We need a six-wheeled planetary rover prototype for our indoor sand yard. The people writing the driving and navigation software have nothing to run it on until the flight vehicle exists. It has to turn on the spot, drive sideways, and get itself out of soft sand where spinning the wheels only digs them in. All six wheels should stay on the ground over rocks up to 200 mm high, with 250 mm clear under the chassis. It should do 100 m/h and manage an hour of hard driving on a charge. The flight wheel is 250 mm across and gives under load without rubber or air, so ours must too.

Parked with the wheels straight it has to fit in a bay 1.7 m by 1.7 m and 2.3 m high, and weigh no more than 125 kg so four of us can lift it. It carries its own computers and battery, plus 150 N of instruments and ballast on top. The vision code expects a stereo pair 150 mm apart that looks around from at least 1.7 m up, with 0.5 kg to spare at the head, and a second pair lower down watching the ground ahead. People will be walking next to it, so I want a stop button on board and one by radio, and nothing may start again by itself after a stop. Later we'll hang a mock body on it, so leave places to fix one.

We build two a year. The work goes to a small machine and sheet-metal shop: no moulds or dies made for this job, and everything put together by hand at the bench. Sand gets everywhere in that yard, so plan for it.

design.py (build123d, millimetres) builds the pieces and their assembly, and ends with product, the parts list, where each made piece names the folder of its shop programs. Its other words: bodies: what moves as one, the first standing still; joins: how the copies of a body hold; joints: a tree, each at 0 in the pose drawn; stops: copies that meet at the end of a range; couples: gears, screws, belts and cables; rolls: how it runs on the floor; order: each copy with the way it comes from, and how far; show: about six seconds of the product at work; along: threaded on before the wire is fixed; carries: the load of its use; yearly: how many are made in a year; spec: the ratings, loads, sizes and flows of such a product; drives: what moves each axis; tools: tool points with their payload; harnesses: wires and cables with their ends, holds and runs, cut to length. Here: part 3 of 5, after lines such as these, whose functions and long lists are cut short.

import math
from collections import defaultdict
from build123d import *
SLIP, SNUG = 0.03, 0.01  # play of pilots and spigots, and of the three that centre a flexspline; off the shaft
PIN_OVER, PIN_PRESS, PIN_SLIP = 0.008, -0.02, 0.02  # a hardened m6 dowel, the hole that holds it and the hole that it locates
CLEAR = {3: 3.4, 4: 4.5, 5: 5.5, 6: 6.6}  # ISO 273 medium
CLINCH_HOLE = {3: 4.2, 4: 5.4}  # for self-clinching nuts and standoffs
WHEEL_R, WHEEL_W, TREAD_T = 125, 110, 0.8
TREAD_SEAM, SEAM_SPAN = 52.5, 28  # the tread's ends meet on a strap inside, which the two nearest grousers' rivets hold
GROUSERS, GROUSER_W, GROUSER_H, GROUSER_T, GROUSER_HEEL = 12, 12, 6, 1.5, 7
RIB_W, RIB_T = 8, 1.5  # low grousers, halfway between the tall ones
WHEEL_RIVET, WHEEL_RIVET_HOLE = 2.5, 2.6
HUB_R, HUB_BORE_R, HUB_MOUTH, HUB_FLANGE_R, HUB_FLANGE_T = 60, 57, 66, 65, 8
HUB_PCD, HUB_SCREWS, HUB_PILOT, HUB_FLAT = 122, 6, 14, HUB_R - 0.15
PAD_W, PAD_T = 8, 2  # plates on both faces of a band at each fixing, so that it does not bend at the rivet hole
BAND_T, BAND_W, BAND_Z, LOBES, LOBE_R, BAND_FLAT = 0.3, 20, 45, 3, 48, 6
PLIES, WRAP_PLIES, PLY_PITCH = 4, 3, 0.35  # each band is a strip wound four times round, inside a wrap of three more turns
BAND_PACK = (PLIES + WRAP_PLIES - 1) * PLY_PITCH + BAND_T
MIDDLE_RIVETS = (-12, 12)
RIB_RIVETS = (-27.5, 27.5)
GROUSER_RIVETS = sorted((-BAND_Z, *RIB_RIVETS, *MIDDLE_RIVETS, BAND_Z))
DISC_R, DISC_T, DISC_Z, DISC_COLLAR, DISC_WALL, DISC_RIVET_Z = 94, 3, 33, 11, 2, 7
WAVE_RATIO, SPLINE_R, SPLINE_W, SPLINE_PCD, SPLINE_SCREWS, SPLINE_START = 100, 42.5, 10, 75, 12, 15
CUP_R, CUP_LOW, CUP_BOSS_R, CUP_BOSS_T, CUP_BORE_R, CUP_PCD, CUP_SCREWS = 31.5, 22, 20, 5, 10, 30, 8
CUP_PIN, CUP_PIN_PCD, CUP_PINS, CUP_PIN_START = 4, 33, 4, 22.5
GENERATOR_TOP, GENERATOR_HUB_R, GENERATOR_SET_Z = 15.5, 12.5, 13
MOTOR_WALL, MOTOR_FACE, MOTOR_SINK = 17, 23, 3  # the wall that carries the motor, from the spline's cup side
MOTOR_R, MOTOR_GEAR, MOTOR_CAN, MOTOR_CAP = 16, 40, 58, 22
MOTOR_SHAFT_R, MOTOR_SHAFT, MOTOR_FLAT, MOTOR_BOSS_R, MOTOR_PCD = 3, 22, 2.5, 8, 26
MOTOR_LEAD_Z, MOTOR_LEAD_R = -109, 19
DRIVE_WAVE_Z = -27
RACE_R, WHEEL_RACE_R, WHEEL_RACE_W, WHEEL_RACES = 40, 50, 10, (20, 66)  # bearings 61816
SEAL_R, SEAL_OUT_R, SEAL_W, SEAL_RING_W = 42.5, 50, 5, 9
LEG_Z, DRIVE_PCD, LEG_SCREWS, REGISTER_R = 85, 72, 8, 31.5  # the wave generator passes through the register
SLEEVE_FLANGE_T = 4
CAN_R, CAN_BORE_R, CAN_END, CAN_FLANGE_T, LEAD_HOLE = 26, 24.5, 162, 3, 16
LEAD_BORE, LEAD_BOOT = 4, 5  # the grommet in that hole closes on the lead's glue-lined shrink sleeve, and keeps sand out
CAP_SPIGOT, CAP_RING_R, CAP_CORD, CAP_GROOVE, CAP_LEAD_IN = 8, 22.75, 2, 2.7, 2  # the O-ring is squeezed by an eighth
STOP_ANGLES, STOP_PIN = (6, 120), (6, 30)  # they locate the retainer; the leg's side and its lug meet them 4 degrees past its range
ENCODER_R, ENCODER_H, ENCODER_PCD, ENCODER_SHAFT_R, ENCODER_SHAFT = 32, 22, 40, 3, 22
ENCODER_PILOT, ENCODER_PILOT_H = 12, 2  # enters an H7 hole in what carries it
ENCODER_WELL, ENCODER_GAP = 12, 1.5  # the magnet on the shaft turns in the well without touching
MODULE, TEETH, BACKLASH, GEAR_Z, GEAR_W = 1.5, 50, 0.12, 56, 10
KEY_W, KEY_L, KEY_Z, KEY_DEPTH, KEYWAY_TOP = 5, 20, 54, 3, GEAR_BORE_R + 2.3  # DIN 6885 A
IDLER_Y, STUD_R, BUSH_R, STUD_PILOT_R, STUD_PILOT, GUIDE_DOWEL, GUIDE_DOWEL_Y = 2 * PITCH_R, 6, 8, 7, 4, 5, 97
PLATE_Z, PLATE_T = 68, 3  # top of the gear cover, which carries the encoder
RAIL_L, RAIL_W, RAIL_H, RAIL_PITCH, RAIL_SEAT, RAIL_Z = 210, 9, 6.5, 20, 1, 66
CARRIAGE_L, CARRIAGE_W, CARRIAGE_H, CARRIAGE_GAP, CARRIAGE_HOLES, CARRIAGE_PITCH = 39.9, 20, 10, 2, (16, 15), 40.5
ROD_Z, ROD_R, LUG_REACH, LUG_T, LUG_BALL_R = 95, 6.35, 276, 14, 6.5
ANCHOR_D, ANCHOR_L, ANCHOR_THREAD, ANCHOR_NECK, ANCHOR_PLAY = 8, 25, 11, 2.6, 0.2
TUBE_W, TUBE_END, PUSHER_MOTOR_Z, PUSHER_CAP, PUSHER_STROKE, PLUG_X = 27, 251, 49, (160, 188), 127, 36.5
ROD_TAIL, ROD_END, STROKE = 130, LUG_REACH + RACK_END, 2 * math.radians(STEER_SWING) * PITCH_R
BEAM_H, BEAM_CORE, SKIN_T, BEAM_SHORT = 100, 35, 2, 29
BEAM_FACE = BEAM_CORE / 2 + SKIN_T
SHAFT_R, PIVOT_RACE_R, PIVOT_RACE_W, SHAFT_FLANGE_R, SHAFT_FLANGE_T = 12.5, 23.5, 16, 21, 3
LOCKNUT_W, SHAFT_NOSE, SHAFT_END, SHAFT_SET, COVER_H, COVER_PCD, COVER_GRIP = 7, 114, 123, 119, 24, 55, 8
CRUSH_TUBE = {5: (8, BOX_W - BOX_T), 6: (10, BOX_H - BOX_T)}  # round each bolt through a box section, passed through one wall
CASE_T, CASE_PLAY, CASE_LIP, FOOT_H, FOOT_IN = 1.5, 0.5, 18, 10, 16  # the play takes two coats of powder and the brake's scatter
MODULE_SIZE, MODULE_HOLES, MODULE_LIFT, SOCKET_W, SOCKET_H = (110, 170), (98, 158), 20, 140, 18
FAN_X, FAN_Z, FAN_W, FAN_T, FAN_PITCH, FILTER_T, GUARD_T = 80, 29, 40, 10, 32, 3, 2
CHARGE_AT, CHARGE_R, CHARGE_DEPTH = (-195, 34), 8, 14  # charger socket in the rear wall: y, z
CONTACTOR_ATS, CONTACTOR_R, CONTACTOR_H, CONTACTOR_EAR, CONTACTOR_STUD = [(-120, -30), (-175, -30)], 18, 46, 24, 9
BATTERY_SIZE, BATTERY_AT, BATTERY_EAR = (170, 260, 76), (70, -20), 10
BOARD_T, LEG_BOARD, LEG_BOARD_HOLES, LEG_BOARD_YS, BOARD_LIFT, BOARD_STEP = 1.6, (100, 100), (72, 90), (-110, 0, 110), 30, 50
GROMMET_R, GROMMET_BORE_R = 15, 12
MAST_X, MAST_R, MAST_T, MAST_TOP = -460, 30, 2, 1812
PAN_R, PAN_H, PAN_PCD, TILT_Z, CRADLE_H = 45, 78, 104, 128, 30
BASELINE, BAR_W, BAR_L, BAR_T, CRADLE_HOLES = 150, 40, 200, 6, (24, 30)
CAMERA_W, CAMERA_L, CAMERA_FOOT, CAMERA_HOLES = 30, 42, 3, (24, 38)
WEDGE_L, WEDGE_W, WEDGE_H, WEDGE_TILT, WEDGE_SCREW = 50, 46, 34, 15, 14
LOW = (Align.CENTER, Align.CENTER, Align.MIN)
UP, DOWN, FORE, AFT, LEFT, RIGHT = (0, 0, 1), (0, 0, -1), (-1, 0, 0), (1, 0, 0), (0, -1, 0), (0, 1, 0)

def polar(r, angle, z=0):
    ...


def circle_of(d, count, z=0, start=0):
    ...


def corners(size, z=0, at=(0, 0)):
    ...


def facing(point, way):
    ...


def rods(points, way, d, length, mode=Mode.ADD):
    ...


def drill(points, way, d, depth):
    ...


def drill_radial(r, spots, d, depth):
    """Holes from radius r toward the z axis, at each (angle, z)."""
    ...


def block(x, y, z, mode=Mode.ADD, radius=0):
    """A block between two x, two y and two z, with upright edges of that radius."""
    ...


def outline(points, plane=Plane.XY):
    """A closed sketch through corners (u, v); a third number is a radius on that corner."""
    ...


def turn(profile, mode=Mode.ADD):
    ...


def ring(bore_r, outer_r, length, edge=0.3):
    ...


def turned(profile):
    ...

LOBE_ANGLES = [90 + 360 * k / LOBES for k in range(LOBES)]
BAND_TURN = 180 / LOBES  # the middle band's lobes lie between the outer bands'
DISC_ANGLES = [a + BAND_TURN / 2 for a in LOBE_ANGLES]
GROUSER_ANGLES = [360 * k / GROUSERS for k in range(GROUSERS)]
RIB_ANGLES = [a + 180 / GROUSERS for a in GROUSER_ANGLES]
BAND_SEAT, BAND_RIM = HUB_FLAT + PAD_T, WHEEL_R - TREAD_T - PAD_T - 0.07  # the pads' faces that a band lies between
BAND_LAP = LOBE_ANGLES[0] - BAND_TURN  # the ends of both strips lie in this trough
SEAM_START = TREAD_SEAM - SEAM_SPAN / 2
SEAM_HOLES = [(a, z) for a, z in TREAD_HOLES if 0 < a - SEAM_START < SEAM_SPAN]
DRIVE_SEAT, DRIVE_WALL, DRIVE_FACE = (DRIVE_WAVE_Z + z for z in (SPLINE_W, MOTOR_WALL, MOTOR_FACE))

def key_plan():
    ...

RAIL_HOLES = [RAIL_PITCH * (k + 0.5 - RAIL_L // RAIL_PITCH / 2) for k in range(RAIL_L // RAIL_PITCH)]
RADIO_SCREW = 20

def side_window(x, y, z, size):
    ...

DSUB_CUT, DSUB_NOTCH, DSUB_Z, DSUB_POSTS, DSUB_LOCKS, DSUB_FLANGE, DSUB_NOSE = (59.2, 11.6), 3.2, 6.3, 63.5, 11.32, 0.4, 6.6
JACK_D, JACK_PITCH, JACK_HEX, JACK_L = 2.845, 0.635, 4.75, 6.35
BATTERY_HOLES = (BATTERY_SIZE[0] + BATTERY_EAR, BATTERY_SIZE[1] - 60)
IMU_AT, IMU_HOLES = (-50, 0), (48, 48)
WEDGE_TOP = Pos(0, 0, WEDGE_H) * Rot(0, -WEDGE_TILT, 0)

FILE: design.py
def make_camera_wedge():
    top = lambda x, below=0: WEDGE_H - below + x * math.tan(math.radians(WEDGE_TILT))
    end, inner = WEDGE_L / 2, WEDGE_L / 2 - 3
    with BuildPart() as wedge:
        extrude(outline([(-end, 0), (end, 0), (end, top(end)), (-end, top(-end))], Plane.XZ), WEDGE_W / 2, both=True)
        window = [(-inner, 6, 5.5), (inner, 6, 5.5), (inner, top(inner, 6), 5.5), (-inner, top(-inner, 6), 5.5)]
        extrude(outline(window, Plane.XZ), WEDGE_W / 2, both=True, mode=Mode.SUBTRACT)
        drill([(s * WEDGE_SCREW, 0, 0) for s in (-1, 1)], UP, 4, 7)
        with Locations(WEDGE_TOP):
            drill(corners(CAMERA_HOLES), DOWN, 3, 7)
    return wedge.part


# ---------------------------------------------------------------- bought units
def make_circular_spline():
    with BuildPart() as spline:
        turn(ring(CUP_R + 0.3, SPLINE_R, SPLINE_W, 0.5))  # the fine teeth are drawn as smooth faces
        drill(circle_of(SPLINE_PCD, SPLINE_SCREWS, 0, SPLINE_START), UP, CLEAR[4], SPLINE_W)
    return spline.part


def make_flexspline():
    with BuildPart() as cup:
        turn([(CUP_BORE_R, -CUP_LOW), (CUP_BOSS_R, -CUP_LOW), (CUP_BOSS_R, 1.5 - CUP_LOW), (CUP_R, 1.5 - CUP_LOW, 2.5), (CUP_R, SPLINE_W), (CUP_R - 1, SPLINE_W),
              (CUP_R - 1, 2.3 - CUP_LOW, 2), (CUP_BOSS_R, 2.3 - CUP_LOW), (CUP_BOSS_R, CUP_BOSS_T - CUP_LOW), (CUP_BORE_R, CUP_BOSS_T - CUP_LOW)])
        drill(circle_of(CUP_PCD, CUP_SCREWS, -CUP_LOW), UP, CLEAR[5], CUP_BOSS_T)
        drill(circle_of(CUP_PIN_PCD, CUP_PINS, -CUP_LOW, -CUP_PIN_START), UP, CUP_PIN + PIN_SLIP, CUP_BOSS_T)
    return cup.part


def make_wave_generator():
    with BuildPart() as plug:
        turn([(MOTOR_SHAFT_R, 0), (CUP_R - 1.1, 0, 0.5), (CUP_R - 1.1, SPLINE_W - 0.5), (28, SPLINE_W - 0.5), (28, 7), (24, 7), (24, SPLINE_W - 0.5),
              (GENERATOR_HUB_R, SPLINE_W - 0.5), (GENERATOR_HUB_R, GENERATOR_TOP), (MOTOR_SHAFT_R, GENERATOR_TOP, 0.3)])
        drill_radial(GENERATOR_HUB_R + 1, [(0, GENERATOR_SET_Z)], 4, GENERATOR_HUB_R)
    return plug.part


def make_gearhead():
    with BuildPart() as head:
        turn([(0, -MOTOR_GEAR), (MOTOR_R, -MOTOR_GEAR, 0.4), (MOTOR_R, 0, 0.4), (MOTOR_BOSS_R - 0.02, 0), (MOTOR_BOSS_R - 0.02, 2.5, 0.3),
              (MOTOR_SHAFT_R + 0.03, 2.5), (MOTOR_SHAFT_R + 0.03, -14), (0, -14)])
        drill(circle_of(MOTOR_PCD, 4, 0, 45), DOWN, 3, 7)
    return head.part


def make_motor_can():
    return turned([(0, -MOTOR_GEAR), (0, -MOTOR_GEAR - MOTOR_CAN), (MOTOR_R - 1, -MOTOR_GEAR - MOTOR_CAN), (MOTOR_R - 1, -MOTOR_GEAR)])


def make_motor_encoder():
    top = -MOTOR_GEAR - MOTOR_CAN
    with BuildPart() as cap:
        turn([(0, top), (0, top - MOTOR_CAP), (MOTOR_R, top - MOTOR_CAP, 2), (MOTOR_R, top)])
        block((-5, 5), (0, MOTOR_LEAD_R), (MOTOR_LEAD_Z - 8, MOTOR_LEAD_Z + 8))
        drill(circle_of(21, 3, top - MOTOR_CAP), UP, 3, 1)  # sunk screws
    return cap.part


def make_motor_shaft():
    with BuildPart() as shaft:
        turn([(0, -14), (MOTOR_SHAFT_R, -14), (MOTOR_SHAFT_R, MOTOR_SHAFT, 0.4), (0, MOTOR_SHAFT)])
        block((MOTOR_FLAT, 4), (-4, 4), (5, MOTOR_SHAFT), Mode.SUBTRACT)
    return shaft.part


def make_encoder():
    well, pilot = ENCODER_SHAFT_R + ENCODER_GAP, (ENCODER_PILOT - SLIP) / 2
    with BuildPart() as encoder:
        turn([(0, ENCODER_WELL), (well, ENCODER_WELL), (well, -ENCODER_PILOT_H), (pilot, -ENCODER_PILOT_H, 0.3), (pilot, 0), (ENCODER_R, 0),
              (ENCODER_R, ENCODER_H, 1), (0, ENCODER_H)])
        block((-10, 18), (-9, 9), (ENCODER_H, ENCODER_H + 3), radius=3)
        block((ENCODER_R - 2, ENCODER_R + 3), (-5.5, 5.5), (ENCODER_H / 2 - 4, ENCODER_H / 2 + 4))  # socket
        drill(circle_of(ENCODER_PCD, 4, 0, 45), UP, CLEAR[3], ENCODER_H)
    return encoder.part


def make_encoder_shaft():
    r, tip = ENCODER_SHAFT_R - 0.01, ENCODER_WELL - ENCODER_GAP
    return turned([(0, -ENCODER_SHAFT), (r, -ENCODER_SHAFT, 0.4), (r, tip, 0.4), (0, tip)])


def make_actuator_body():
    """x along the rod from the lug's hole: belt case, square tube, and the motor folded back above it."""
    half = TUBE_W / 2
    with BuildPart() as body:
        block((-8.5, 13), (-9, 9), (-4, 4), radius=3)
        block((10, 46), (-16, 16), (-15, 16), radius=2)
        block((10, 46), (-26, 26), (16, 75), radius=3)
        block((46, TUBE_END), (-half, half), (-half, half))
        chamfer(body.edges().filter_by(Axis.X).group_by(SortBy.LENGTH)[-1], 2.5)
        block((TUBE_END - 12, TUBE_END), (-half - 1, half + 1), (-half, half + 1), radius=1)  # nose cap
        rods([(52, 0, PUSHER_MOTOR_Z)], AFT, 27, PUSHER_CAP[0] - 52)
        rods([(46, 0, PUSHER_MOTOR_Z)], AFT, 14, 6)
        for s in (-1, 1):  # switch grooves, the seam of the belt case's lid, and screw heads
            block((48, TUBE_END - 14), sorted((s * (half - 1), s * half)), (-1, 1), Mode.SUBTRACT)
            block((17, 17.6), sorted((s * 25.5, s * 26)), (16, 75), Mode.SUBTRACT)
            rods([(15, s * 16, z) for z in (-8, 8)] + [(28, s * 26, z) for z in (20, 71)] + [(TUBE_END - 6, s * (half + 1), 8)], (0, s, 0), 4, 1)
        Sphere(LUG_BALL_R + 0.02, mode=Mode.SUBTRACT)
        drill([(TUBE_END, 0, 0)], FORE, 2 * ROD_R + 0.1, TUBE_END - ROD_TAIL + PUSHER_STROKE / 2)
    return body.part


def make_actuator_eye():
    """The ball in the lug, on which the actuator lines itself up with the rack."""
    with BuildPart() as eye:
        Sphere(LUG_BALL_R)
        Cylinder(4.9, LUG_T)
        Hole(ANCHOR_D / 2)
    return eye.part


def make_anchor_screw():
    """The shoulder ends on z = 0."""
    r = (ANCHOR_D - SNUG) / 2
    with BuildPart() as screw:
        turn([(0, -ANCHOR_THREAD), (3, -ANCHOR_THREAD, 0.6), (3, -ANCHOR_NECK), (2.3, -ANCHOR_NECK), (2.3, 0), (r, 0, 0.25), (r, ANCHOR_L), (6.5, ANCHOR_L),
              (6.5, ANCHOR_L + 5.5, 0.5), (0, ANCHOR_L + 5.5)])
        hexagon(4, ANCHOR_L + 5.5, -3.3, Mode.SUBTRACT)
    return screw.part


def make_actuator_switch():
    """An end switch; its tongue is clamped in the groove of the tube, whose face lies on z = 0."""
    with BuildPart() as switch:
        block((-17, 17), (-1, 1), (-1, 0))
        block((-17, 17), (-3, 3), (0, 2.5), radius=1)
        rods([(0, 0, 2.5)], UP, 4, 1)
    return switch.part


def make_actuator_plug():
    """The plug pair on the belt case that puts the end switches in series with the motor; a diode across each lets it run back."""
    with BuildPart() as plug:
        block((-5.5, 5.5), (-34, -26), (16, 40), radius=1)
        block((-4.5, 4.5), (-33, -26), (-6, 16), radius=1)
        block((-1.5, 1.5), (-36, -33), (8, 22))
    return plug.part


def make_actuator_motor_plate():
    with BuildPart() as plate:
        block((46, 52), (-21, 21), (PUSHER_MOTOR_Z - 18, PUSHER_MOTOR_Z + 18), radius=1)
        drill([(46, 0, PUSHER_MOTOR_Z)], AFT, 14, 6)
        rods([(52, y, z) for y, z, _ in corners((33, 27), 0, (0, PUSHER_MOTOR_Z))], AFT, 5, 2)
    return plate.part


def make_actuator_encoder():
    with BuildPart() as cap:
        rods([(PUSHER_CAP[0], 0, PUSHER_MOTOR_Z)], AFT, 32, PUSHER_CAP[1] - PUSHER_CAP[0])
        chamfer(cap.edges().filter_by(GeomType.CIRCLE), 2)
        rods([(PUSHER_CAP[0] + 4, 0, PUSHER_MOTOR_Z)], AFT, 34, 3)  # the band that holds it
        rods([(PUSHER_CAP[1], y, PUSHER_MOTOR_Z + z) for y, z, _ in circle_of(21, 3)], AFT, 3, 0.6)  # screw heads
        block((PUSHER_CAP[1] - 16, PUSHER_CAP[1] - 4), (0, MOTOR_LEAD_R), (PUSHER_MOTOR_Z - 5, PUSHER_MOTOR_Z + 5))
    return cap.part


def make_actuator_rod():
    with BuildPart() as rod:
        rods([(ROD_TAIL, 0, 0)], AFT, 2 * ROD_R, ROD_END - ROD_TAIL)
        drill([(ROD_END, 0, 0)], FORE, 6, 16)
    return rod.part


def rail_section(play):
    half = [(RAIL_W / 2, -play), (RAIL_W / 2, 3), (RAIL_W / 2 - 0.8, 3.8), (RAIL_W / 2 - 0.8, 4.4), (RAIL_W / 2, 5.2), (RAIL_W / 2, RAIL_H + play)]
    return outline([(s * (y + play), z) for s, side in ((1, half), (-1, half[::-1])) for y, z in side], Plane.YZ)


def make_rack_rail():
    with BuildPart() as rail:
        extrude(rail_section(0), RAIL_L / 2, both=True)
        with Locations(*[(x, 0, RAIL_H) for x in RAIL_HOLES]):
            CounterBoreHole(1.75, 3, 3.5)
    return rail.part


def make_rack_carriage():
    with BuildPart() as carriage:
        block((5 - CARRIAGE_L / 2, CARRIAGE_L / 2 - 5), (-CARRIAGE_W / 2, CARRIAGE_W / 2), (CARRIAGE_GAP, CARRIAGE_H))
        block((-CARRIAGE_L / 2, CARRIAGE_L / 2), (0.3 - CARRIAGE_W / 2, CARRIAGE_W / 2 - 0.3), (CARRIAGE_GAP, CARRIAGE_H - 0.4))  # end caps with wipers
        extrude(rail_section(0.04), CARRIAGE_L, both=True, mode=Mode.SUBTRACT)
        drill(corners(CARRIAGE_HOLES, CARRIAGE_H), DOWN, 3, 3)
    return carriage.part

def race(bore_r, outer_r, width, outer):
    """One ring of a ball or roller bearing; the rolling elements count to the outer one."""
    split = bore_r + 0.33 * (outer_r - bore_r)
    return turned(ring(split + 0.02, outer_r, width) if outer else ring(bore_r, split, width))


def make_lip_seal():
    """Drawn as fitted, its lip stretched onto the seal ring."""
    return turned([(SEAL_R + 3, 0), (SEAL_OUT_R, 0, 0.4), (SEAL_OUT_R, SEAL_W), (SEAL_R + 0.6, SEAL_W), (SEAL_R, SEAL_W - 2.5), (SEAL_R + 1, SEAL_W - 3.5), (SEAL_R + 3, SEAL_W - 1.5)])


def make_idler_bush():
    return turned(ring(STUD_R, BUSH_R, PLATE_Z - GEAR_Z))


def make_key():
    with BuildPart() as key:
        extrude(key_plan(), KEY_W)
    return key.part


def make_locknut():
    with BuildPart() as nut:
        turn([(SHAFT_R, 0), (15.5, 0), (19, 2), (19, LOCKNUT_W), (SHAFT_R, LOCKNUT_W)])
        with PolarLocations(19, 4):
            Box(4, 5, 2 * LOCKNUT_W, mode=Mode.SUBTRACT)
    return nut.part


def make_pan_base():
    with BuildPart() as base:
        turn([(0, 0), (57, 0), (57, 5), (PAN_R, 5), (PAN_R, PAN_H, 4), (12.03, PAN_H), (12.03, PAN_H - 25), (0, PAN_H - 25)])
        block((-30, 30), (-PAN_R - 3, PAN_R + 3), (5, 52), radius=3)
        block((PAN_R - 10, PAN_R + 8), (-22, 22), (8, 45), radius=2)
        block((-26, 26), (-PAN_R - 3.6, PAN_R + 3.6), (11, 47))  # plates
        with PolarLocations(PAN_R + 0.5, 12, 15):  # flutes for the lid's screws
            drill([(0, 0, 55)], UP, 9, PAN_H)
        drill(circle_of(PAN_PCD, 4, 0, 45), UP, CLEAR[4], 5)
    return base.part


def make_pan_yoke():
    with BuildPart() as yoke:
        turn([(0, PAN_H - 25), (12, PAN_H - 25), (12, PAN_H + 1), (37, PAN_H + 1), (37, PAN_H + 12, 2), (0, PAN_H + 12)])
        extrude(outline([(-19, PAN_H + 12), (30, PAN_H + 12), (19, TILT_Z + 19, 17), (-19, TILT_Z + 19, 17)], Plane.XZ), 22, both=True)
        block((20, 34), (-20, 20), (PAN_H + 12, PAN_H + 26), radius=3)  # worm housing
        rods([(-22, -24, PAN_H + 15)], RIGHT, 14, 48)
        drill([(0, -22, TILT_Z)], RIGHT, 12.06, 44)
    return yoke.part


def make_tilt_cradle():
    with BuildPart() as cradle:
        extrude(outline([(-12, -12, 9), (12, -12, 9), (BAR_W / 2, CRADLE_H), (-BAR_W / 2, CRADLE_H)], Plane.XZ), 28, both=True)
        block((-30, 30), (-22.05, 22.05), (-20, CRADLE_H - 6), Mode.SUBTRACT)
        rods([(0, -31, 0)], RIGHT, 12, 62)
        drill(corners(CRADLE_HOLES, CRADLE_H), DOWN, 4, 6)
    return cradle.part


CAMERA_Z = CAMERA_FOOT + CAMERA_W / 2


def make_camera():
    with BuildPart() as camera:
        block((-17, 17), (-23, 23), (0, CAMERA_FOOT), radius=2)
        block((-CAMERA_L / 2, CAMERA_L / 2), (-CAMERA_W / 2, CAMERA_W / 2), (CAMERA_FOOT, CAMERA_FOOT + CAMERA_W), radius=2)
        for start, d, length in ((0, 25.4, 36), (6, 29, 8), (17, 29, 6), (27, 30, 11)):  # C-mount lens with its rings
            rods([(-CAMERA_L / 2 - start, 0, CAMERA_Z)], FORE, d, length)
        drill([(-CAMERA_L / 2 - 38, 0, CAMERA_Z)], AFT, 24, 3)
        drill(corners(CAMERA_HOLES), UP, CLEAR[3], CAMERA_FOOT)
    return camera.part


MODULE_HEADERS = [(-40, -60, BOARD_T + 6), (10, -70, BOARD_T + 6)]


def electronics_module(sink_h):
    """A bought board with its row of sockets toward +x and a finned heat sink."""
    with BuildPart() as unit:
        Box(*MODULE_SIZE, BOARD_T, align=LOW)
        block((MODULE_SIZE[0] / 2 - 20, MODULE_SIZE[0] / 2), (-SOCKET_W / 2, SOCKET_W / 2), (BOARD_T, BOARD_T + SOCKET_H))
        block((-40, 20), (-42, 42), (BOARD_T, BOARD_T + 6))
        for x, y, z in MODULE_HEADERS:
            block((x - 6, x + 6), (y - 3, y + 3), (BOARD_T, z))
        with Locations((-10, 0, BOARD_T)):
            with GridLocations(0, 8, 1, 11):
                Box(60, 2, sink_h, align=LOW)
        drill(corners(MODULE_HOLES), UP, 3.2, BOARD_T)
    return unit.part


def eared_box(size, holes, screw, ear_t):
    with BuildPart() as unit:
        block((-size[0] / 2, size[0] / 2), (-size[1] / 2, size[1] / 2), (0, size[2]), radius=3)
        block((-holes[0] / 2 - 5, holes[0] / 2 + 5), (-holes[1] / 2 - 5, holes[1] / 2 + 5), (0, ear_t), radius=3)
        drill(sorted(set(corners(holes))), UP, CLEAR[screw], ear_t)
    return unit.part


IMU_SIZE, RADIO_SIZE, SWITCH_SIZE, ROUTER_SIZE = (58, 38, 24), (28, 28, 18), (110, 160, 28), (132, 180, 36)


def make_battery():
    return eared_box(BATTERY_SIZE, BATTERY_HOLES, 4, 3)


def make_inertial_unit():
    return eared_box(IMU_SIZE, IMU_HOLES, 3, 3)


def make_radio_stop():
    case = eared_box(RADIO_SIZE, (0, 2 * RADIO_SCREW), 3, 3)
    with BuildPart() as radio:
        add(case)
        block((-9, 9), (-9, 9), (RADIO_SIZE[2], 38), radius=2)
        block((-10, 10), (-10, 10), (27, 30), radius=2)
    return radio.part


def desk_unit(size, vents=()):
    """vents: the heights of the slots along its sides."""
    with BuildPart() as unit:
        block((-size[0] / 2, size[0] / 2), (-size[1] / 2, size[1] / 2), (0, size[2]), radius=5)
        chamfer(unit.edges().group_by(Axis.Z)[-1], 2)
        for z in vents:
            for s in (-1, 1):
                side_window(0, s * size[1] / 2, z, (size[0] - 20, 1.5))
    return unit.part


def make_fan():
    with BuildPart() as fan:
        block((-FAN_W / 2, FAN_W / 2), (-FAN_W / 2, FAN_W / 2), (0, FAN_T), radius=4)
        turn(ring(9, 18.5, FAN_T + 2, 0.01), Mode.SUBTRACT)
        with Locations((0, 0, FAN_T / 2)):
            with PolarLocations(13.7, 7):
                Box(10.4, 8, 0.8, rotation=(35, 0, 0))
        drill(corners((FAN_PITCH, FAN_PITCH)), UP, CLEAR[3], FAN_T)
    return fan.part


def make_fan_filter():
    """The recess keeps the mesh off the blades."""
    with BuildPart() as screen:
        block((-FAN_W / 2, FAN_W / 2), (-FAN_W / 2, FAN_W / 2), (0, FILTER_T), radius=4)
        drill([(0, 0, 0)], UP, 37, FILTER_T / 2)
        drill(corners((FAN_PITCH, FAN_PITCH)), UP, CLEAR[3], FILTER_T)
    return screen.part


def make_fan_guard():
    half = FAN_W / 2 + 3
    with BuildPart() as guard:
        block((-half, half), (-half, half), (0, GUARD_T), radius=14)
        for r in (6, 10.5, 15):
            turn(ring(r, r + 3.5, GUARD_T, 0.01), Mode.SUBTRACT)
        with PolarLocations(0, 2, 45, 180):
            Box(FAN_W, 1.5, GUARD_T, align=LOW)
        drill(corners((FAN_PITCH, FAN_PITCH)), UP, CLEAR[3], GUARD_T)
    return guard.part


STUD_SEAT, BREAKER_TAB = 3, 12


def terminal_studs(points, way):
    """M5 studs with their nuts, and room for a ring lug."""
    rods(points, way, 10, STUD_SEAT)
    rods(points, way, 5, STUD_SEAT + 8)
    rods([Vector(p) + Vector(way) * (STUD_SEAT + 1.2) for p in points], way, 8.5, 4)


def make_contactor():
    with BuildPart() as contactor:
        turn([(0, 0), (CONTACTOR_R, 0), (CONTACTOR_R, CONTACTOR_H, 1.5), (0, CONTACTOR_H)])
        block((-8, 8), (-CONTACTOR_EAR - 6, CONTACTOR_EAR + 6), (0, 3), radius=4)
        terminal_studs([(s * CONTACTOR_STUD, 0, CONTACTOR_H) for s in (-1, 1)], UP)
        drill([(0, s * CONTACTOR_EAR, 0) for s in (-1, 1)], UP, CLEAR[4], 3)
    return contactor.part


def panel_unit(cut, depth, button, studs=False):
    """Snaps into its cut-out; the panel's face lies on z = 0."""
    with BuildPart() as unit:
        block((-cut[0] / 2, cut[0] / 2), (-cut[1] / 2, cut[1] / 2), (-depth, 0))
        block((-cut[0] / 2 - 2, cut[0] / 2 + 2), (-cut[1] / 2 - 3, cut[1] / 2 + 3), (0, 3), radius=2)
        for s in (-1, 1):
            extrude(outline([(s * cut[1] / 2, -CASE_T), (s * (cut[1] / 2 + 0.5), -CASE_T), (s * cut[1] / 2, -8)], Plane.YZ), 4, both=True)
        if studs:
            terminal_studs([(0, s * BREAKER_TAB, -depth) for s in (-1, 1)], DOWN)
        if button:
            turn([(0, 3), (7.5, 3), (7.5, 5, 0.5), (3.5, 5), (3.5, 8, 0.8), (0, 8)])
        else:
            block((2 - cut[0] / 2, cut[0] / 2 - 2), (2 - cut[1] / 2, cut[1] / 2 - 2), (2, 3), Mode.SUBTRACT)
    return unit.part


BREAKER_DEPTH, METER_DEPTH, STOP_DEPTH = 36, 18, 47


def make_stop_button():
    return turned([(0, -STOP_DEPTH), (10, -STOP_DEPTH), (10, -13), (11, -13), (11, 0), (14.75, 0), (14.75, 11), (9, 11), (9, 20), (20, 20), (20, 39, 6), (0, 39)])


def make_reset_button():
    return turned([(0, -STOP_DEPTH), (10, -STOP_DEPTH), (10, -13), (11, -13), (11, 0), (14.75, 0), (14.75, 11, 1), (11.5, 11), (11.5, 10), (0, 10)])


def make_stop_button_nut():
    return turned(ring(11, 14.5, 6))


def make_charge_socket():
    return turned([(0, -CHARGE_DEPTH), (CHARGE_R, -CHARGE_DEPTH), (CHARGE_R, 0), (13, 0), (13, 4), (11, 4), (11, 7), (14, 7, 1), (14, 26, 3), (0, 26)])


def make_charge_socket_nut():
    return turned(ring(CHARGE_R, 11, 4))


def make_leg_socket():
    """The angled D-sub as it lies on the leg board."""
    edge, z = LEG_BOARD[0] / 2, BOARD_T + DSUB_Z
    with BuildPart() as socket:
        block((edge - 14.5, edge + DSUB_FLANGE), (-34.7, 34.7), (BOARD_T, z + DSUB_Z))
        extrude(outline([(-27.4, z + 4, 2.5), (27.4, z + 4, 2.5), (26, z - 4, 2.5), (-26, z - 4, 2.5)], Plane.YZ.offset(edge)), DSUB_NOSE)
        drill([(edge + DSUB_FLANGE, s * DSUB_POSTS / 2, z) for s in (-1, 1)], FORE, JACK_D, JACK_L)
        rods([(edge - DSUB_LOCKS, s * DSUB_POSTS / 2, BOARD_T) for s in (-1, 1)], DOWN, 3.1, 3)  # board locks
    return socket.part


def make_jack_screw():
    with BuildPart() as screw:
        hexagon(JACK_HEX, 0, JACK_HEX)
        rods([(0, 0, 0)], DOWN, JACK_D, JACK_L)
        drill([(0, 0, JACK_HEX)], DOWN, JACK_D, 3.5)
    return screw.part


def make_grommet():
    return turned([(GROMMET_BORE_R, -2.5, 1), (GROMMET_R + 2, -2.5, 1), (GROMMET_R + 2, 0), (GROMMET_R, 0), (GROMMET_R, CASE_T), (GROMMET_R + 1, CASE_T),
                   (GROMMET_R - 1, CASE_T + 3), (GROMMET_BORE_R, CASE_T + 3, 1)])


def make_lead_grommet():
    """Slit on one side, to go round the lead behind its plug; the hole presses the slit shut."""
    r, bore = LEAD_HOLE / 2, LEAD_BORE / 2
    return turned([(bore, LEAD_BOOT), (bore + 1, LEAD_BOOT), (bore + 3, 2), (r + 2, 2, 0.8), (r + 2, 0), (r, 0), (r, -3.6), (r + 2, -3.6), (r + 2, -5.6, 0.8),
                   (r - 2, -5.6), (bore, -2)])


def make_cap_ring():
    with BuildPart() as cord:
        Torus(CAP_RING_R + CAP_CORD / 2, CAP_CORD / 2)
    return cord.part


def make_stop_pin():
    return hard_dowel(*STOP_PIN)


def make_case_foot():
    return turned(ring(2.15, 6, FOOT_H))


def make_threaded_foot():
    with BuildPart() as foot:
        hexagon(10, 0, FOOT_H)
        Hole(2)
    return foot.part


MOUNT_H = 5


def make_tie_mount():
    """The cable lies along x on the bridge; the tie passes under it."""
    with BuildPart() as mount:
        block((-9.5, 9.5), (-9.5, 9.5), (0, 1.5), radius=1.5)
        block((-5, 5), (-3, 3), (1.5, MOUNT_H))
        block((-2.8, 2.8), (-3, 3), (1.5, 3.5), Mode.SUBTRACT)
    return mount.part


CONDUIT_R, TIE_W, TIE_T = 9.6, 4.8, 1.3


def make_mast_tie():
    """Round the mast and the conduit on its +x side."""
    lean, conduit = math.degrees(math.acos((MAST_R - CONDUIT_R) / (MAST_R + CONDUIT_R))), Vector(MAST_R + CONDUIT_R, 0)
    with BuildPart() as tie:
        with BuildSketch():
            for t, mode in ((TIE_T, Mode.ADD), (0, Mode.SUBTRACT)):
                large = [polar(MAST_R + t, a) for a in (lean, 180, -lean)]
                small = [conduit + polar(CONDUIT_R + t, a) for a in (-lean, 0, lean)]
                with BuildLine():
                    for arc, other in ((large, small), (small, large)):
                        ThreePointArc(*arc)
                        Line(arc[-1], other[0])
                make_face(mode=mode)
        extrude(amount=TIE_W / 2, both=True)
        block((-MAST_R - 6, -MAST_R - TIE_T / 2), (-3.5, 3.5), (-4, 4), radius=1)
    return tie.part


def make_beam_tie():
    """Round a beam along z; its head lies on the inner face."""
    with BuildPart() as tie:
        block((-BEAM_H / 2 - TIE_T, BEAM_H / 2 + TIE_T), (-BEAM_FACE - TIE_T, BEAM_FACE + TIE_T), (-TIE_W / 2, TIE_W / 2), radius=TIE_T)
        Box(BEAM_H, 2 * BEAM_FACE, TIE_W, mode=Mode.SUBTRACT)
        block((22, 29), (BEAM_FACE + TIE_T / 2, BEAM_FACE + 6), (-4, 4), radius=1)
    return tie.part


# ---------------------------------------------------------------- fasteners
CAP_HEADS = {3: (5.5, 2.5), 4: (7, 3), 5: (8.5, 4), 6: (10, 5)}  # ISO 4762: head, key
BUTTON_HEADS = {3: (5.7, 2, 1.65), 4: (7.6, 2.5, 2.2), 5: (9.5, 3, 2.75), 6: (10.5, 4, 3.3)}  # ISO 7380: head, key, height
NUTS = {5: (8, 4.7, 6.2), 6: (10, 5.2, 7)}  # ISO 7040: across flats, hexagon's height, whole height
PITCHES = {3: 0.5, 4: 0.7, 5: 0.8, 6: 1}


def hexagon(across, z, height, mode=Mode.ADD):
    extrude(outline([p[:2] for p in circle_of(across / math.cos(math.pi / 6), 6)], Plane.XY.offset(z)), height, mode=mode)


def cap_screw(d, length):
    head, key = CAP_HEADS[d]
    with BuildPart() as screw:
        turn([(0, -length), (d / 2, -length, d / 10), (d / 2, 0), (head / 2, 0), (head / 2, d, d / 12), (0, d)])
        hexagon(key, d, -d / 2, Mode.SUBTRACT)
    return screw.part


def button_screw(d, length):
    head, key, height = BUTTON_HEADS[d]
    with BuildPart() as screw:
        turn([(0, -length), (d / 2, -length, d / 10), (d / 2, 0), (head / 2, 0), (head / 2, 0.2 * height), (0.4 * head, 0.65 * height), (0.25 * head, height), (0, height)])
        hexagon(key, height, -0.6 * height, Mode.SUBTRACT)
    return screw.part


def set_screw(d, length):
    with BuildPart() as screw:
        turn([(0, -length), (d / 2, -length, d / 8), (d / 2, 0), (0, 0)])
        hexagon(d / 2, 0, -2, Mode.SUBTRACT)
    return screw.part


def lock_nut(d):
    across, low, high = NUTS[d]
    with BuildPart() as nut:
        hexagon(across, 0, low)
        Cylinder(0.45 * across, high, align=LOW)
        Hole(d / 2)
    return nut.part


def rivet(d, grip):
    return turned([(0, -grip - 0.5 * d), (0.45 * d, -grip - 0.5 * d), (0.87 * d, -grip), (d / 2, -grip), (d / 2, 0), (0.87 * d, 0), (0.45 * d, 0.5 * d), (0, 0.5 * d)])


def hard_dowel(d, length):
    r = (d + PIN_OVER) / 2
    return turned([(0, 0), (r, 0, 0.5), (r, length, 0.5), (0, length)])


def standoff(d, length):
    return turned([(d / 2, 0), (CLINCH_HOLE[d] / 2, 0), (CLINCH_HOLE[d] / 2, length), (d / 2, length)])


def make_board_pillar():
    with BuildPart() as pillar:
        hexagon(5.5, 0, BOARD_STEP)
        rods([(0, 0, 0)], DOWN, 3, 6)
        drill([(0, 0, BOARD_STEP)], DOWN, 3, 8)
    return pillar.part


def clinch_nut(d):
    shank, (across, height) = CLINCH_HOLE[d] / 2, {3: (6.3, 1.5), 4: (7.9, 2)}[d]
    return turned([(d / 2, -0.9), (shank, -0.9), (shank, 0), (across / 2, 0), (across / 2, height), (d / 2, height)])


def crush_tube(d):
    return turned(ring(d / 2 + 0.15, CRUSH_TUBE[d][0] / 2, CRUSH_TUBE[d][1], 0.1))


# ---------------------------------------------------------------- parts list
ALU, ALU_HARD, ALU_SHEET, ALU_SECTION = "aluminium 6061-T6", "aluminium 7075-T6", "aluminium 5052-H32", "aluminium 6063-T6"
STAINLESS, STEEL = "stainless steel 303", "alloy steel 42CrMo4"  # the 42CrMo4 is bought quenched and tempered, 30 HRC
GOLD, BARE, BLACK, BRIGHT = "#b7a074 anodised aluminium", "aluminium", "black paint", "stainless steel"
PIECES = {}


def made(material, finish, *names):
    for name in names:
        PIECES[name] = {"folder": name.lower().replace(" ", "_"), "material": material, "finish": finish}


def bought(name, unit, material, finish, grams, threads=()):
    PIECES[name] = {"bought": unit, "material": material, "finish": finish, "grams": grams, **({"threads": threads} if threads else {})}


def tapped(points, way, d, depth, pitch=None, male=False):
    return [{"male": male, "d": d, "pitch": pitch or PITCHES[d], "from": list(p), "to": list(Vector(p) + Vector(way) * depth)} for p in points]


made(ALU, BARE, "Hub", "Stop disc", "Short pad", "Long pad", "Low grouser", "Bearing sleeve", "Mast clamp", "Camera platform", "Camera wedge",
     "Bearing spacer", "Race spacer", "Post backing")
made(ALU_SECTION, BARE, "Tall grouser")
# 1.4310 strip, bought tempered: +C1900 for bands and wraps, +C1500 for tread and strap. None of it is welded.
made("stainless spring steel 301", BRIGHT, "Outer band", "Middle band", "Outer wrap", "Middle wrap", "Tread", "Seam strap")
made(ALU, GOLD, "Drive housing", "Motor sleeve", "Leg", "Knee housing", "Knee neck", "Knee retainer", "Encoder bracket", "Actuator post", "End block",
     "Pivot block", "Pivot housing", "Pivot cover", "Side outer skin", "Side inner skin", "Rear outer skin", "Rear inner skin", "Cheek plate",
     "Crossing plate", "Body tab", "Deck", "Shelf", "Side stop", "Rear stop", "Side gear cover", "Rear gear cover")
made(ALU_HARD, GOLD, "Knee output", "Yoke", "Upper arm", "Lower arm", "Left side guide", "Right side guide", "Left rear guide", "Right rear guide")
made(ALU_SECTION, GOLD, "Side channel", "Rear channel", "Cross beam", "Spine", "Nose", "Post")
made(STAINLESS, BRIGHT, "Seal ring", "Clamp ring", "Idler stud")
made(STEEL, "nickel steel", "Steering gear", "Idler gear", "Right rack", "Left rack", "Pivot shaft")
made("acetal (POM)", "#e8c81e plastic", "Drive cap")
made(ALU_SHEET, GOLD, "Strap", "Rear bracket")
made(ALU_SHEET, BARE, "Navigation cover", "Stack cover")
made(ALU_SHEET, "#c9cbc8 paint", "Controller case", "Controller rim", "Interface case", "Interface cover")
made(ALU_SHEET, "#85796f paint", "Controller cover")
made(ALU_SHEET, "#ecebe8 paint", "Power case", "Power cover", "Case strip", "Fuse hatch")
made(ALU_SHEET, BLACK, "Navigation case", "Stack case", "Upper stack case")
made(ALU, BLACK, "Mast base", "Mast socket", "Mast gusset")
made(ALU, "#26272b anodised aluminium", "Mast tube", "Mast flange", "Camera bar")
made("FR4", "green plastic", "Leg board", "Power board")

WAVE = "strain wave reducer, high-torque cup component set 25, 100 to 1, 140 N m average, 204 N m repeated peak, Oldham coupling, bored 6"
bought("Circular spline", WAVE, "cast iron", "grey steel", 210)
bought("Flexspline", WAVE, "alloy steel", "bright steel", 84)
bought("Wave generator", WAVE, "bearing steel", "bright steel", 126,
       tapped([(MOTOR_SHAFT_R, 0, GENERATOR_SET_Z)], AFT, 4, GENERATOR_HUB_R - MOTOR_SHAFT_R))
for use, rating, extra in (("Wheel", "30 W, 18 to 1, 250 rpm, 0.85 N m, encoder", 0), ("Knee", "40 W, 48 to 1, 94 rpm, 2.8 N m, encoder, power-off brake 0.1 N m", 40)):
    unit = f"brushed planetary gear motor 32 mm, 24 V, {rating}"
    bought(f"{use} gearhead", unit, "steel", "steel", 160, tapped(circle_of(MOTOR_PCD, 4, 0, 45), DOWN, 3, 7))
    bought(f"{use} motor", unit, "steel", BLACK, 160)
    bought(f"{use} motor encoder", unit, "PA6", "#e6dcc0 plastic", 20 + extra)
    bought(f"{use} motor shaft", unit, "steel C45", "steel", 8)
bought("Encoder", "bearingless absolute magnetic encoder 64 mm, 12 bit, 5 V, analogue output, 12 mm pilot, reads 0.5 mm off centre", "PBT", "#26262a plastic", 80)
bought("Encoder shaft", "encoder magnet in a 6 mm pin", "stainless steel", BRIGHT, 8)
PUSHER = "electric linear actuator 24 V 30 W, self-locking lead screw, 1000 N, 1900 N peak, 10 mm/s, stroke 127, encoder, end switches that cut the motor, ball eye 8"
bought("Actuator body", PUSHER, "aluminium", BLACK, 720)
bought("Actuator eye", PUSHER, "bearing steel", "ground steel", 6)
bought("Actuator plug", PUSHER, "PA6", "white plastic", 4)
bought("Actuator switch", PUSHER, "aluminium", BARE, 2)
bought("Actuator motor plate", PUSHER, "aluminium", BARE, 22)
bought("Actuator encoder", PUSHER, "PA6", "#e6dcc0 plastic", 20)
bought("Actuator rod", PUSHER, "stainless steel", BRIGHT, 110, tapped([(ROD_END, 0, 0)], FORE, 6, 16))
bought("Anchor screw", "shoulder screw 8 x 25, M6, ISO 7379, 12.9", "alloy steel", "steel", 17, tapped([(0, 0, -ANCHOR_NECK)], DOWN, 6, ANCHOR_THREAD - ANCHOR_NECK, male=True))
RAIL = "profile rail miniature 9, 210 long, with two long sealed ball carriages, 2.55 kN each"
bought("Rack rail", RAIL, "bearing steel", "ground steel", 76)
bought("Rack carriage", RAIL, "bearing steel", "ground steel", 26, tapped(corners(CARRIAGE_HOLES, CARRIAGE_H), DOWN, 3, 3))
for use, unit, grams in (("Wheel bearing", "thin section bearing 80 x 100 x 10, radial, 15 kN, C3", (89, 62)),
                         ("Knee bearing", "slim crossed roller bearing 80 x 96 x 8, 11 kN", (72, 50)),
                         ("Steering bearing", "sealed ball bearing 6904-2RS 20 x 37 x 9, 3.7 kN static", (24, 12)),
                         ("Pivot bearing", "sealed double-row angular contact ball bearing 3005-2RS 25 x 47 x 16, 11 kN static", (73, 37))):
    bought(f"{use} outer ring", unit, "bearing steel", "ground steel", grams[0])
    bought(f"{use} inner ring", unit, "bearing steel", "ground steel", grams[1])
bought("Lip seal", "rotary shaft seal 85 x 100 x 5, nbr", "rubber NBR", "black rubber", 14)
bought("Idler bush", "sintered bronze bush 12 x 16 x 12", "sintered bronze", "bronze", 7)
bought("Key", "feather key 5 x 5 x 20, round ends", "steel C45", "steel", 4)
bought("Stop pin", "hardened dowel pin 6 m6 x 30, steel, ISO 8734", "hardened steel, 60 HRC", "ground steel", 7)
PIECES["Cap ring"] = {"bought": f"ORING {2 * CAP_RING_R}x{CAP_CORD}"}
bought("Locknut", "self-locking bearing nut KM5 M25x1.5", "steel", "steel", 25, tapped([(0, 0, 0)], UP, 2 * SHAFT_R, LOCKNUT_W, 1.5))
PAN_TILT = "pan-tilt unit 24 V, stepper motors with worm gearboxes and home switches, 2 N m"
bought("Pan base", PAN_TILT, "aluminium", "#1f8fd0 paint", 600)
bought("Pan yoke", PAN_TILT, "aluminium", "#1f8fd0 paint", 420)
bought("Tilt cradle", PAN_TILT, "aluminium", "#1f8fd0 paint", 80, tapped(corners(CRADLE_HOLES, CRADLE_H), DOWN, 4, 6))
bought("Camera", "USB machine-vision camera 1024 x 1024, 5 V, with C-mount lens and foot", "aluminium", "#2c2d30 paint", 130)
bought("Battery", "LiFePO4 battery pack 25.6 V 20 Ah, 60 A, with protection board, thermistor and charge lead", "cells in an ABS case", "blue plastic", 5000)
bought("Navigation computer", "embedded computer board 12 V 35 W, 6 USB, Ethernet, serial port, fan output", "FR4 and aluminium", "#50555a paint", 600)
bought("Locomotion computer", "embedded computer board 12 V 10 W, CAN, USB, Ethernet", "FR4 and aluminium", "#50555a paint", 330)
bought("Converter", "DC-DC converter board 24 V to 12 V 100 W, four fused outputs", "FR4 and aluminium", "#50555a paint", 380)
bought("Head controller", "two-axis stepper controller board 24 V 1 A, USB", "FR4 and aluminium", "#50555a paint", 240)
bought("Inertial unit", "inertial measurement unit, serial, 5 V", "aluminium", "orange paint", 60)
bought("Network switch", "Ethernet switch, 5 ports, 12 V 3 W", "steel", "#b9bcbe paint", 380)
bought("Router", "wireless router 12 V 8 W", "ABS", "black plastic", 340)
bought("Radio stop", "radio emergency stop set 24 V, receiver with relay contact that a lost signal opens, and hand transmitter", "ABS", "#6f757c plastic", 45)
bought("Fan", "fan 40 x 10, 12 V 1 W", "PBT", "black plastic", 14)
bought("Fan filter", "washable dust filter for a 40 mm fan, fine steel mesh in a 3 mm frame", "PBT", "black plastic", 4)
bought("Fan guard", "finger guard for a 40 mm fan", "PBT", "black plastic", 3)
bought("Main breaker", "snap-in push-pull circuit breaker 32 V DC 40 A, M5 studs", "PA6", "#cf2530 plastic", 45)
bought("Breaker", "snap-in push-pull circuit breaker 32 V DC 5 A", "PA6", "#cf2530 plastic", 30)
bought("Contactor", "sealed DC contactor 48 V 50 A, makes 350 A, coil 24 V 2 W, NC mirror contact 2 A", "PA6 and copper", "black plastic", 110)
bought("Meter", "snap-in LCD voltmeter 8 to 30 V", "ABS", "#8a6a45 plastic", 18)
STOP_BUTTON = "mushroom emergency stop switch for a 22 mm hole, latching, 1 NC"
bought("Stop button", STOP_BUTTON, "PA6", "red plastic", 45, tapped([(0, 0, 0)], DOWN, 22, 13, 1.5, True))
bought("Stop button nut", STOP_BUTTON, "PA6", "grey plastic", 4, tapped([(0, 0, 0)], UP, 22, 6, 1.5))
RESET_BUTTON = "push button for a 22 mm hole, momentary, flush, 1 NO"
bought("Reset button", RESET_BUTTON, "PA6", "blue plastic", 30, tapped([(0, 0, 0)], DOWN, 22, 13, 1.5, True))
bought("Reset button nut", RESET_BUTTON, "PA6", "grey plastic", 4, tapped([(0, 0, 0)], UP, 22, 6, 1.5))
CHARGE_SOCKET = "circular panel socket, 2 poles, 10 A, and a contact that the plug opens, for a 16 mm hole, with dust cap"
bought("Charge socket", CHARGE_SOCKET, "PA6", "black plastic", 18, tapped([(0, 0, 0)], DOWN, 2 * CHARGE_R, CHARGE_DEPTH, 1, True))
bought("Charge socket nut", CHARGE_SOCKET, "PA6", "black plastic", 1, tapped([(0, 0, 0)], UP, 2 * CHARGE_R, 4, 1))
bought("Leg socket", "D-sub 37 socket, angled, for a board, with board locks and 4-40 inserts", "PBT and steel", "steel", 19,
       tapped([(LEG_BOARD[0] / 2 + DSUB_FLANGE, s * DSUB_POSTS / 2, BOARD_T + DSUB_Z) for s in (-1, 1)], FORE, JACK_D, JACK_L, JACK_PITCH))
bought("Jack screw", "hexagon jack screw 4-40 UNC for D-sub, 4.75 high", "brass", "nickel steel", 1, tapped([(0, 0, 0)], DOWN, JACK_D, JACK_L, JACK_PITCH, True))
bought("Short crush tube", "aluminium spacer 5.3 x 8 x 47", "aluminium", BARE, 4)
bought("Long crush tube", "aluminium spacer 6.3 x 10 x 57", "aluminium", BARE, 7)
bought("Grommet", "push-in rubber grommet, hole 30, bore 24, panel 1.5", "rubber EPDM", "black rubber", 3)
bought("Lead grommet", "slit rubber sealing grommet with boot for a 16 mm hole, grips a 4 to 5 mm cable, 3.6 mm panel, IP54", "rubber", "black rubber", 2)
PIECES["Lead grommet"]["flexible"] = True  # folded to go in
bought("Case foot", "aluminium spacer 4.3 x 12 x 10", "aluminium", BARE, 3)
bought("Threaded foot", "aluminium hexagon spacer M4 x 10, 10 across, female", "aluminium", BARE, 2, tapped([(0, 0, 0)], UP, 4, FOOT_H))
bought("Board pillar", "brass board pillar M3 x 50, male and female", "brass", "brass", 11,
       tapped([(0, 0, 0)], DOWN, 3, 6, male=True) + tapped([(0, 0, BOARD_STEP)], DOWN, 3, 8))
bought("Mast tie", "cable tie 4.8 x 300, weatherproof", "PA6", "black plastic", 1.5)
bought("Beam tie", "cable tie 4.8 x 360", "PA6", "#e2d8bc plastic", 2)
bought("Tie mount", "self-adhesive cable tie mount 19 x 19", "PA6", "#e2d8bc plastic", 1)

# Cap screws are class 12.9, button screws 10.9; every screw without a lock nut is set with medium threadlocker.
FASTENERS = {"Cap screw": ("ISO4762 {}", "M{}x{}", cap_screw), "Button screw": ("ISO7380 {}", "M{}x{}", button_screw),
             "Set screw": ("ISO4026 {}", "M{}x{}", set_screw), "Nut": ("ISO7040 {}", "M{}", lock_nut), "Rivet": ("RIVET {}", "{}x{}", rivet),
             "Dowel": ("hardened dowel pin {} m6, ISO 8734", "{}x{}", hard_dowel), "Standoff": ("STANDOFF {}", "M{}x{}", standoff), "Clinch nut": ("CLINCH {}", "M{}", clinch_nut)}
FASTENER_SIZES = {}


def fastener(kind, *sizes):
    standard, form, _ = FASTENERS[kind]
    size = form.format(*(f"{s:g}" for s in sizes))
    PIECES[f"{kind} {size}"] = {"bought": standard.format(size)}
    if kind == "Dowel":
        bought(f"{kind} {size}", standard.format(size), "hardened steel, 60 HRC", "ground steel", round(0.00785 * math.pi / 4 * sizes[0]**2 * sizes[1], 1))
    FASTENER_SIZES[f"{kind} {size}"] = (kind, sizes)
    return f"{kind} {size}"


# ---------------------------------------------------------------- where each copy sits, and the order of assembly
PLACES, BODIES = defaultdict(list), defaultdict(list, frame=[])
JOINS, JOINTS, COUPLES, DRIVES, STOPS, WHEELS, GROUPS = [], [], [], [], [], [], []
HERE, OVER = Location(), Rot(180, 0, 0)


def point(frame, at=(0, 0, 0)):
    return [round(v, 4) for v in (frame * Pos(*at)).position]


def direction(frame, way):
    return [round(v, 6) for v in (frame * Pos(*way)).position - frame.position]


def join(firsts, seconds, how):
    JOINS.extend([a, b, how] for a in firsts for b in seconds)


def joint(name, on, frame, axis, limits=None, kind="hinge", **words):
    JOINTS.append({"name": name, "type": kind, "on": on, "moves": name, "at": point(frame), "axis": axis, **({"range": limits} if limits else {}), **words})


class Bench:
    """One sub-assembly. Places and ways are given in its frame; what is put goes onto its body."""

    def __init__(self, name, body, frame):
        self.name, self.body, self.frame, self.steps = name, body, frame, []

    def on(self, body, frame=None):
        """The same sub-assembly, worked on another body or in another frame."""
        other = Bench(self.name, body, self.frame if frame is None else frame)
        other.steps = self.steps
        return other

    def copy(self, piece, place, body=None):
        PLACES[piece].append(self.frame * place)
        BODIES[body or self.body].append(f"{piece}-{len(PLACES[piece])}")
        return f"{piece}-{len(PLACES[piece])}"

    def step(self, copies, way, travel):
        if isinstance(way, list):
            self.steps.append({"put": copies, "path": [direction(self.frame, move) for move in way]})
        else:
            self.steps.append({"put": copies, **({"from": direction(self.frame, way), "travel": travel} if self.steps else {})})
        return copies

    def put(self, piece, places=HERE, way=UP, travel=60, body=None):
        return self.step([self.copy(piece, p, body) for p in (places if isinstance(places, list) else [places])], way, travel)

    def unit(self, parts, place, way, travel=60):
        """The parts of a bought unit, {piece: body}, in one step."""
        return self.step([self.copy(piece, place, body) for piece, body in parts.items()], way, travel)

    def bearing(self, name, place, way, outer, inner, travel=60):
        return self.unit({f"{name} bearing outer ring": outer, f"{name} bearing inner ring": inner}, place, way, travel)

    def fasten(self, kind, sizes, points, way, body=None):
        """Fasteners that bear at these points and come from that way."""
        return self.put(fastener(kind, *sizes), [facing(p, way) for p in points], way, sizes[-1] + 2, body)

    def fit(self, group, way, travel):
        GROUPS.append({"group": group.name, "steps": group.steps})
        self.step([f"@{group.name}"], way, travel)


def on_rim(r, angle, z=0):
    """z radial, x along the axle."""
    return Plane(origin=polar(r, angle, z), x_dir=UP, z_dir=polar(1, angle)).location


def fit_flexspline(bench, wave, screw_z, screw_length):
    at = bench.on(bench.body, bench.frame * wave)
    cup = at.put("Flexspline", travel=130)
    at.put("Clamp ring", Pos(0, 0, CUP_BOSS_T - CUP_LOW), travel=130)
    at.fasten("Cap screw", (5, screw_length), circle_of(CUP_PCD, CUP_SCREWS, screw_z), DOWN)
    return cup[0]


def press_dowels(bench, holder, sizes, points, way, body=None):
    """points: their inner ends."""
    join(bench.fasten("Dowel", sizes, points, way, body), holder, "press")


def fit_spline(bench, wave):
    at = bench.on(bench.body, bench.frame * wave)
    at.put("Circular spline", HERE, DOWN)
    at.fasten("Cap screw", (4, 20), circle_of(SPLINE_PCD, SPLINE_SCREWS, 0, SPLINE_START), DOWN)


def fit_motor(bench, wave, use, name, cup, lead_angle, rating):
    """Gearmotor and wave generator on their carrier. It goes in last, into the meshed splines, while the motor turns slowly."""
    at, rotor = bench.on(bench.body, bench.frame * wave), f"{name} rotor"
    face = Pos(0, 0, MOTOR_FACE) * OVER
    case = [at.copy(f"{use} {part}", face * Rot(0, 0, lead_angle)) for part in ("gearhead", "motor", "motor encoder")]
    shaft = at.copy(f"{use} motor shaft", face, rotor)
    at.step([*case, shaft], UP, 190)
    at.fasten("Cap screw", (3, 8), circle_of(MOTOR_PCD, 4, MOTOR_WALL + MOTOR_SINK, 45), DOWN)
    generator = at.put("Wave generator", HERE, DOWN, body=rotor)
    at.fasten("Set screw", (4, 8), [(MOTOR_FLAT + 8, 0, GENERATOR_SET_Z)], AFT, rotor)
    joint(rotor, bench.body, at.frame, LEFT)
    COUPLES.append({"follows": rotor, "drive": name, "ratio": -WAVE_RATIO, "between": [generator[0], cup], "unit": True})
    DRIVES.append({"joint": name, "by": [case[0], shaft], **rating})
    return case[2]


def fit_magnet(bench, z, turning, set_r, set_z):
    """For an encoder whose face lies at z; the set screw comes from the bench's -y."""
    bench.put("Encoder shaft", Pos(0, 0, z), UP, 30, turning)
    bench.put(fastener("Set screw", 3, 4), facing((0, 0.01 - ENCODER_SHAFT_R - 4, set_z), LEFT), LEFT, set_r, turning)


def fit_encoder(bench, face):
    """Its socket looks toward face's +x. Gives the copy and its place."""
    at = bench.on(bench.body, bench.frame * face)
    encoder = at.put("Encoder", HERE, UP, 30)
    at.put(fastener("Button screw", 3, 25), [Pos(*p) for p in circle_of(ENCODER_PCD, 4, ENCODER_H, 45)], travel=90)
    return encoder[0], at.frame


def wheel_rivets(bench, angle, zs, top, bottom, pack):
    join(bench.fasten("Rivet", (WHEEL_RIVET, round(top - bottom + 0.06, 2)), [polar(top, angle, z) for z in zs], polar(1, angle)), pack, "stake")


def build_tread(name, frame, left_off):
    """The hoop, closed on its strap, with all grousers but those at the angles left_off."""
    bench = Bench(f"{name} tread", name, frame)
    tread, strap = bench.put("Tread"), bench.put("Seam strap", HERE, polar(-1, TREAD_SEAM), 20)
    grousers = []
    for a in sorted(set(GROUSER_ANGLES + RIB_ANGLES) - left_off, key=lambda a: (a - SEAM_START) % 360):
        piece, zs, t = ("Tall grouser", GROUSER_RIVETS, GROUSER_T) if a in GROUSER_ANGLES else ("Low grouser", RIB_RIVETS, RIB_T)
        sheets = tread + strap * ((a, zs[0]) in SEAM_HOLES)
        grousers += bench.put(piece, on_rim(WHEEL_R, a), polar(1, a), 20)
        wheel_rivets(bench, a, zs, WHEEL_R + t, WHEEL_R - len(sheets) * TREAD_T, grousers[-1:] + sheets)
    return bench, tread, grousers

def build_wheel(name, frame):
    """The hub is held on a mandrel, and each fixing is riveted before the next is laid."""
    bench = Bench(name, name, frame)

    def band(kind, pad, z, turn_by, zs):
        angles = [BAND_LAP + turn_by + 360 * k / LOBES for k in range(LOBES)]
        under = bench.put(pad, on_rim(HUB_FLAT, angles[0], z), polar(1, angles[0]), 80)
        place = Pos(0, 0, z) * Rot(0, 0, turn_by)
        spring = bench.put(f"{kind} band", place, [polar(1.5, angles[0]), (0, 0, -130)]) + bench.put(f"{kind} wrap", place, DOWN, 130)
        for a in angles:
            if a != angles[0]:
                under = bench.put(pad, on_rim(HUB_FLAT, a, z), DOWN, 130)
            top = BAND_SEAT + BAND_PACK + 2 * PLY_PITCH * (a == angles[0])
            over = bench.put(pad, on_rim(top, a, z), polar(1, a), 80)
            wheel_rivets(bench, a, zs, top + PAD_T, HUB_BORE_R, over + spring + under + hub)
        for a in angles:
            lobes[(a + BAND_TURN) % 360].append((spring, pad, z, zs))

    def disc(side):
        stop = bench.put("Stop disc", Pos(0, 0, side * DISC_Z) * Rot(0, 90 + 90 * side, 0) * Rot(0, 0, -BAND_TURN * (side > 0)), DOWN, 110)
        for a in DISC_ANGLES:
            wheel_rivets(bench, a, [side * (DISC_Z - DISC_RIVET_Z)], HUB_R + DISC_WALL, HUB_BORE_R, stop + hub)

    hub, lobes = bench.put("Hub"), defaultdict(list)
    band("Outer", "Short pad", BAND_Z, 0, [BAND_Z])
    disc(1)
    band("Middle", "Long pad", 0, BAND_TURN, MIDDLE_RIVETS)
    disc(-1)
    band("Outer", "Short pad", -BAND_Z, 0, [-BAND_Z])
    first = LOBE_ANGLES[0]  # the tread goes on with 2 mm to spare and is lowered onto this lobe's pads; the others slide in from the side
    laid = {(first, z): bench.put(pad, on_rim(BAND_RIM, first, z), polar(1, first), 20) for _, pad, z, _ in lobes[first]}
    hoop, tread, grousers = build_tread(name, frame, set(lobes))
    bench.fit(hoop, [polar(1.5, first), (0, 0, -130)], 130)
    for a, fixings in lobes.items():
        grousers += bench.put("Tall grouser", on_rim(WHEEL_R, a), polar(1, a), 20)
        for spring, pad, z, zs in fixings:
            way = UP if z > 0 else DOWN
            pads = laid.get((a, z)) or bench.put(pad, on_rim(BAND_RIM, a, z), way, 80)
            pads = pads + bench.put(pad, on_rim(BAND_RIM - BAND_PACK - PAD_T, a, z), way, 80)
            wheel_rivets(bench, a, zs, WHEEL_R + GROUSER_T, BAND_RIM - BAND_PACK - PAD_T, grousers[-1:] + tread + spring + pads)
        plain = [z for z in GROUSER_RIVETS if all(z not in zs for *_, zs in fixings)]
        wheel_rivets(bench, a, plain, WHEEL_R + GROUSER_T, WHEEL_R - TREAD_T, grousers[-1:] + tread)
    WHEELS.append([name, *tread, *grousers])
    return bench, fit_flexspline(bench, Pos(0, 0, DRIVE_WAVE_Z), -WHEEL_W / 2 - DRIVE_WAVE_Z, 16)


def build_wheel_drive(leg):
    wheel, knee = f"{leg['name']} wheel", f"{leg['name']} knee"
    rim, cup = build_wheel(wheel, leg["axle"])
    bench = Bench(f"{wheel} drive", knee, leg["axle"])
    bench.put("Drive housing")
    fit_spline(bench, Pos(0, 0, DRIVE_WAVE_Z))
    inboard = bench.bearing("Wheel", Pos(0, 0, WHEEL_RACES[0]), UP, wheel, knee, 110)
    bench.put("Race spacer", Pos(0, 0, WHEEL_RACES[0] + WHEEL_RACE_W), travel=110)
    sleeve = bench.put("Bearing sleeve", travel=110, body=wheel)
    outboard = bench.bearing("Wheel", Pos(0, 0, WHEEL_RACES[1]), UP, wheel, knee)
    join([inboard[0], outboard[0]], sleeve, "press")  # shrunk into the warmed sleeve
    bench.put("Seal ring", Pos(0, 0, LEG_Z - SEAL_RING_W))
    join(bench.put("Lip seal", Pos(0, 0, LEG_Z - SEAL_RING_W), body=wheel), sleeve, "press")
    bench.fit(rim, DOWN, 110)
    bench.fasten("Cap screw", (3, 8), circle_of(HUB_PCD, HUB_SCREWS, HUB_MOUTH + SLEEVE_FLANGE_T), UP, wheel)
    joint(wheel, knee, leg["axle"], LEFT)
    motor = Bench(f"{wheel} motor", knee, leg["axle"])
    sleeve = motor.put("Motor sleeve")
    leg["wheel motor"] = fit_motor(motor, Pos(0, 0, DRIVE_WAVE_Z), "Wheel", wheel, cup, 180, {"rated": 50, "peak": 70, "speed": 15})
    leg["grommet"] = motor.put("Lead grommet", facing((0, CAN_R, DRIVE_FACE - MOTOR_LEAD_Z), RIGHT), RIGHT, 10)[0]
    join([leg["grommet"]], sleeve, "snap")
    return bench, motor, sleeve
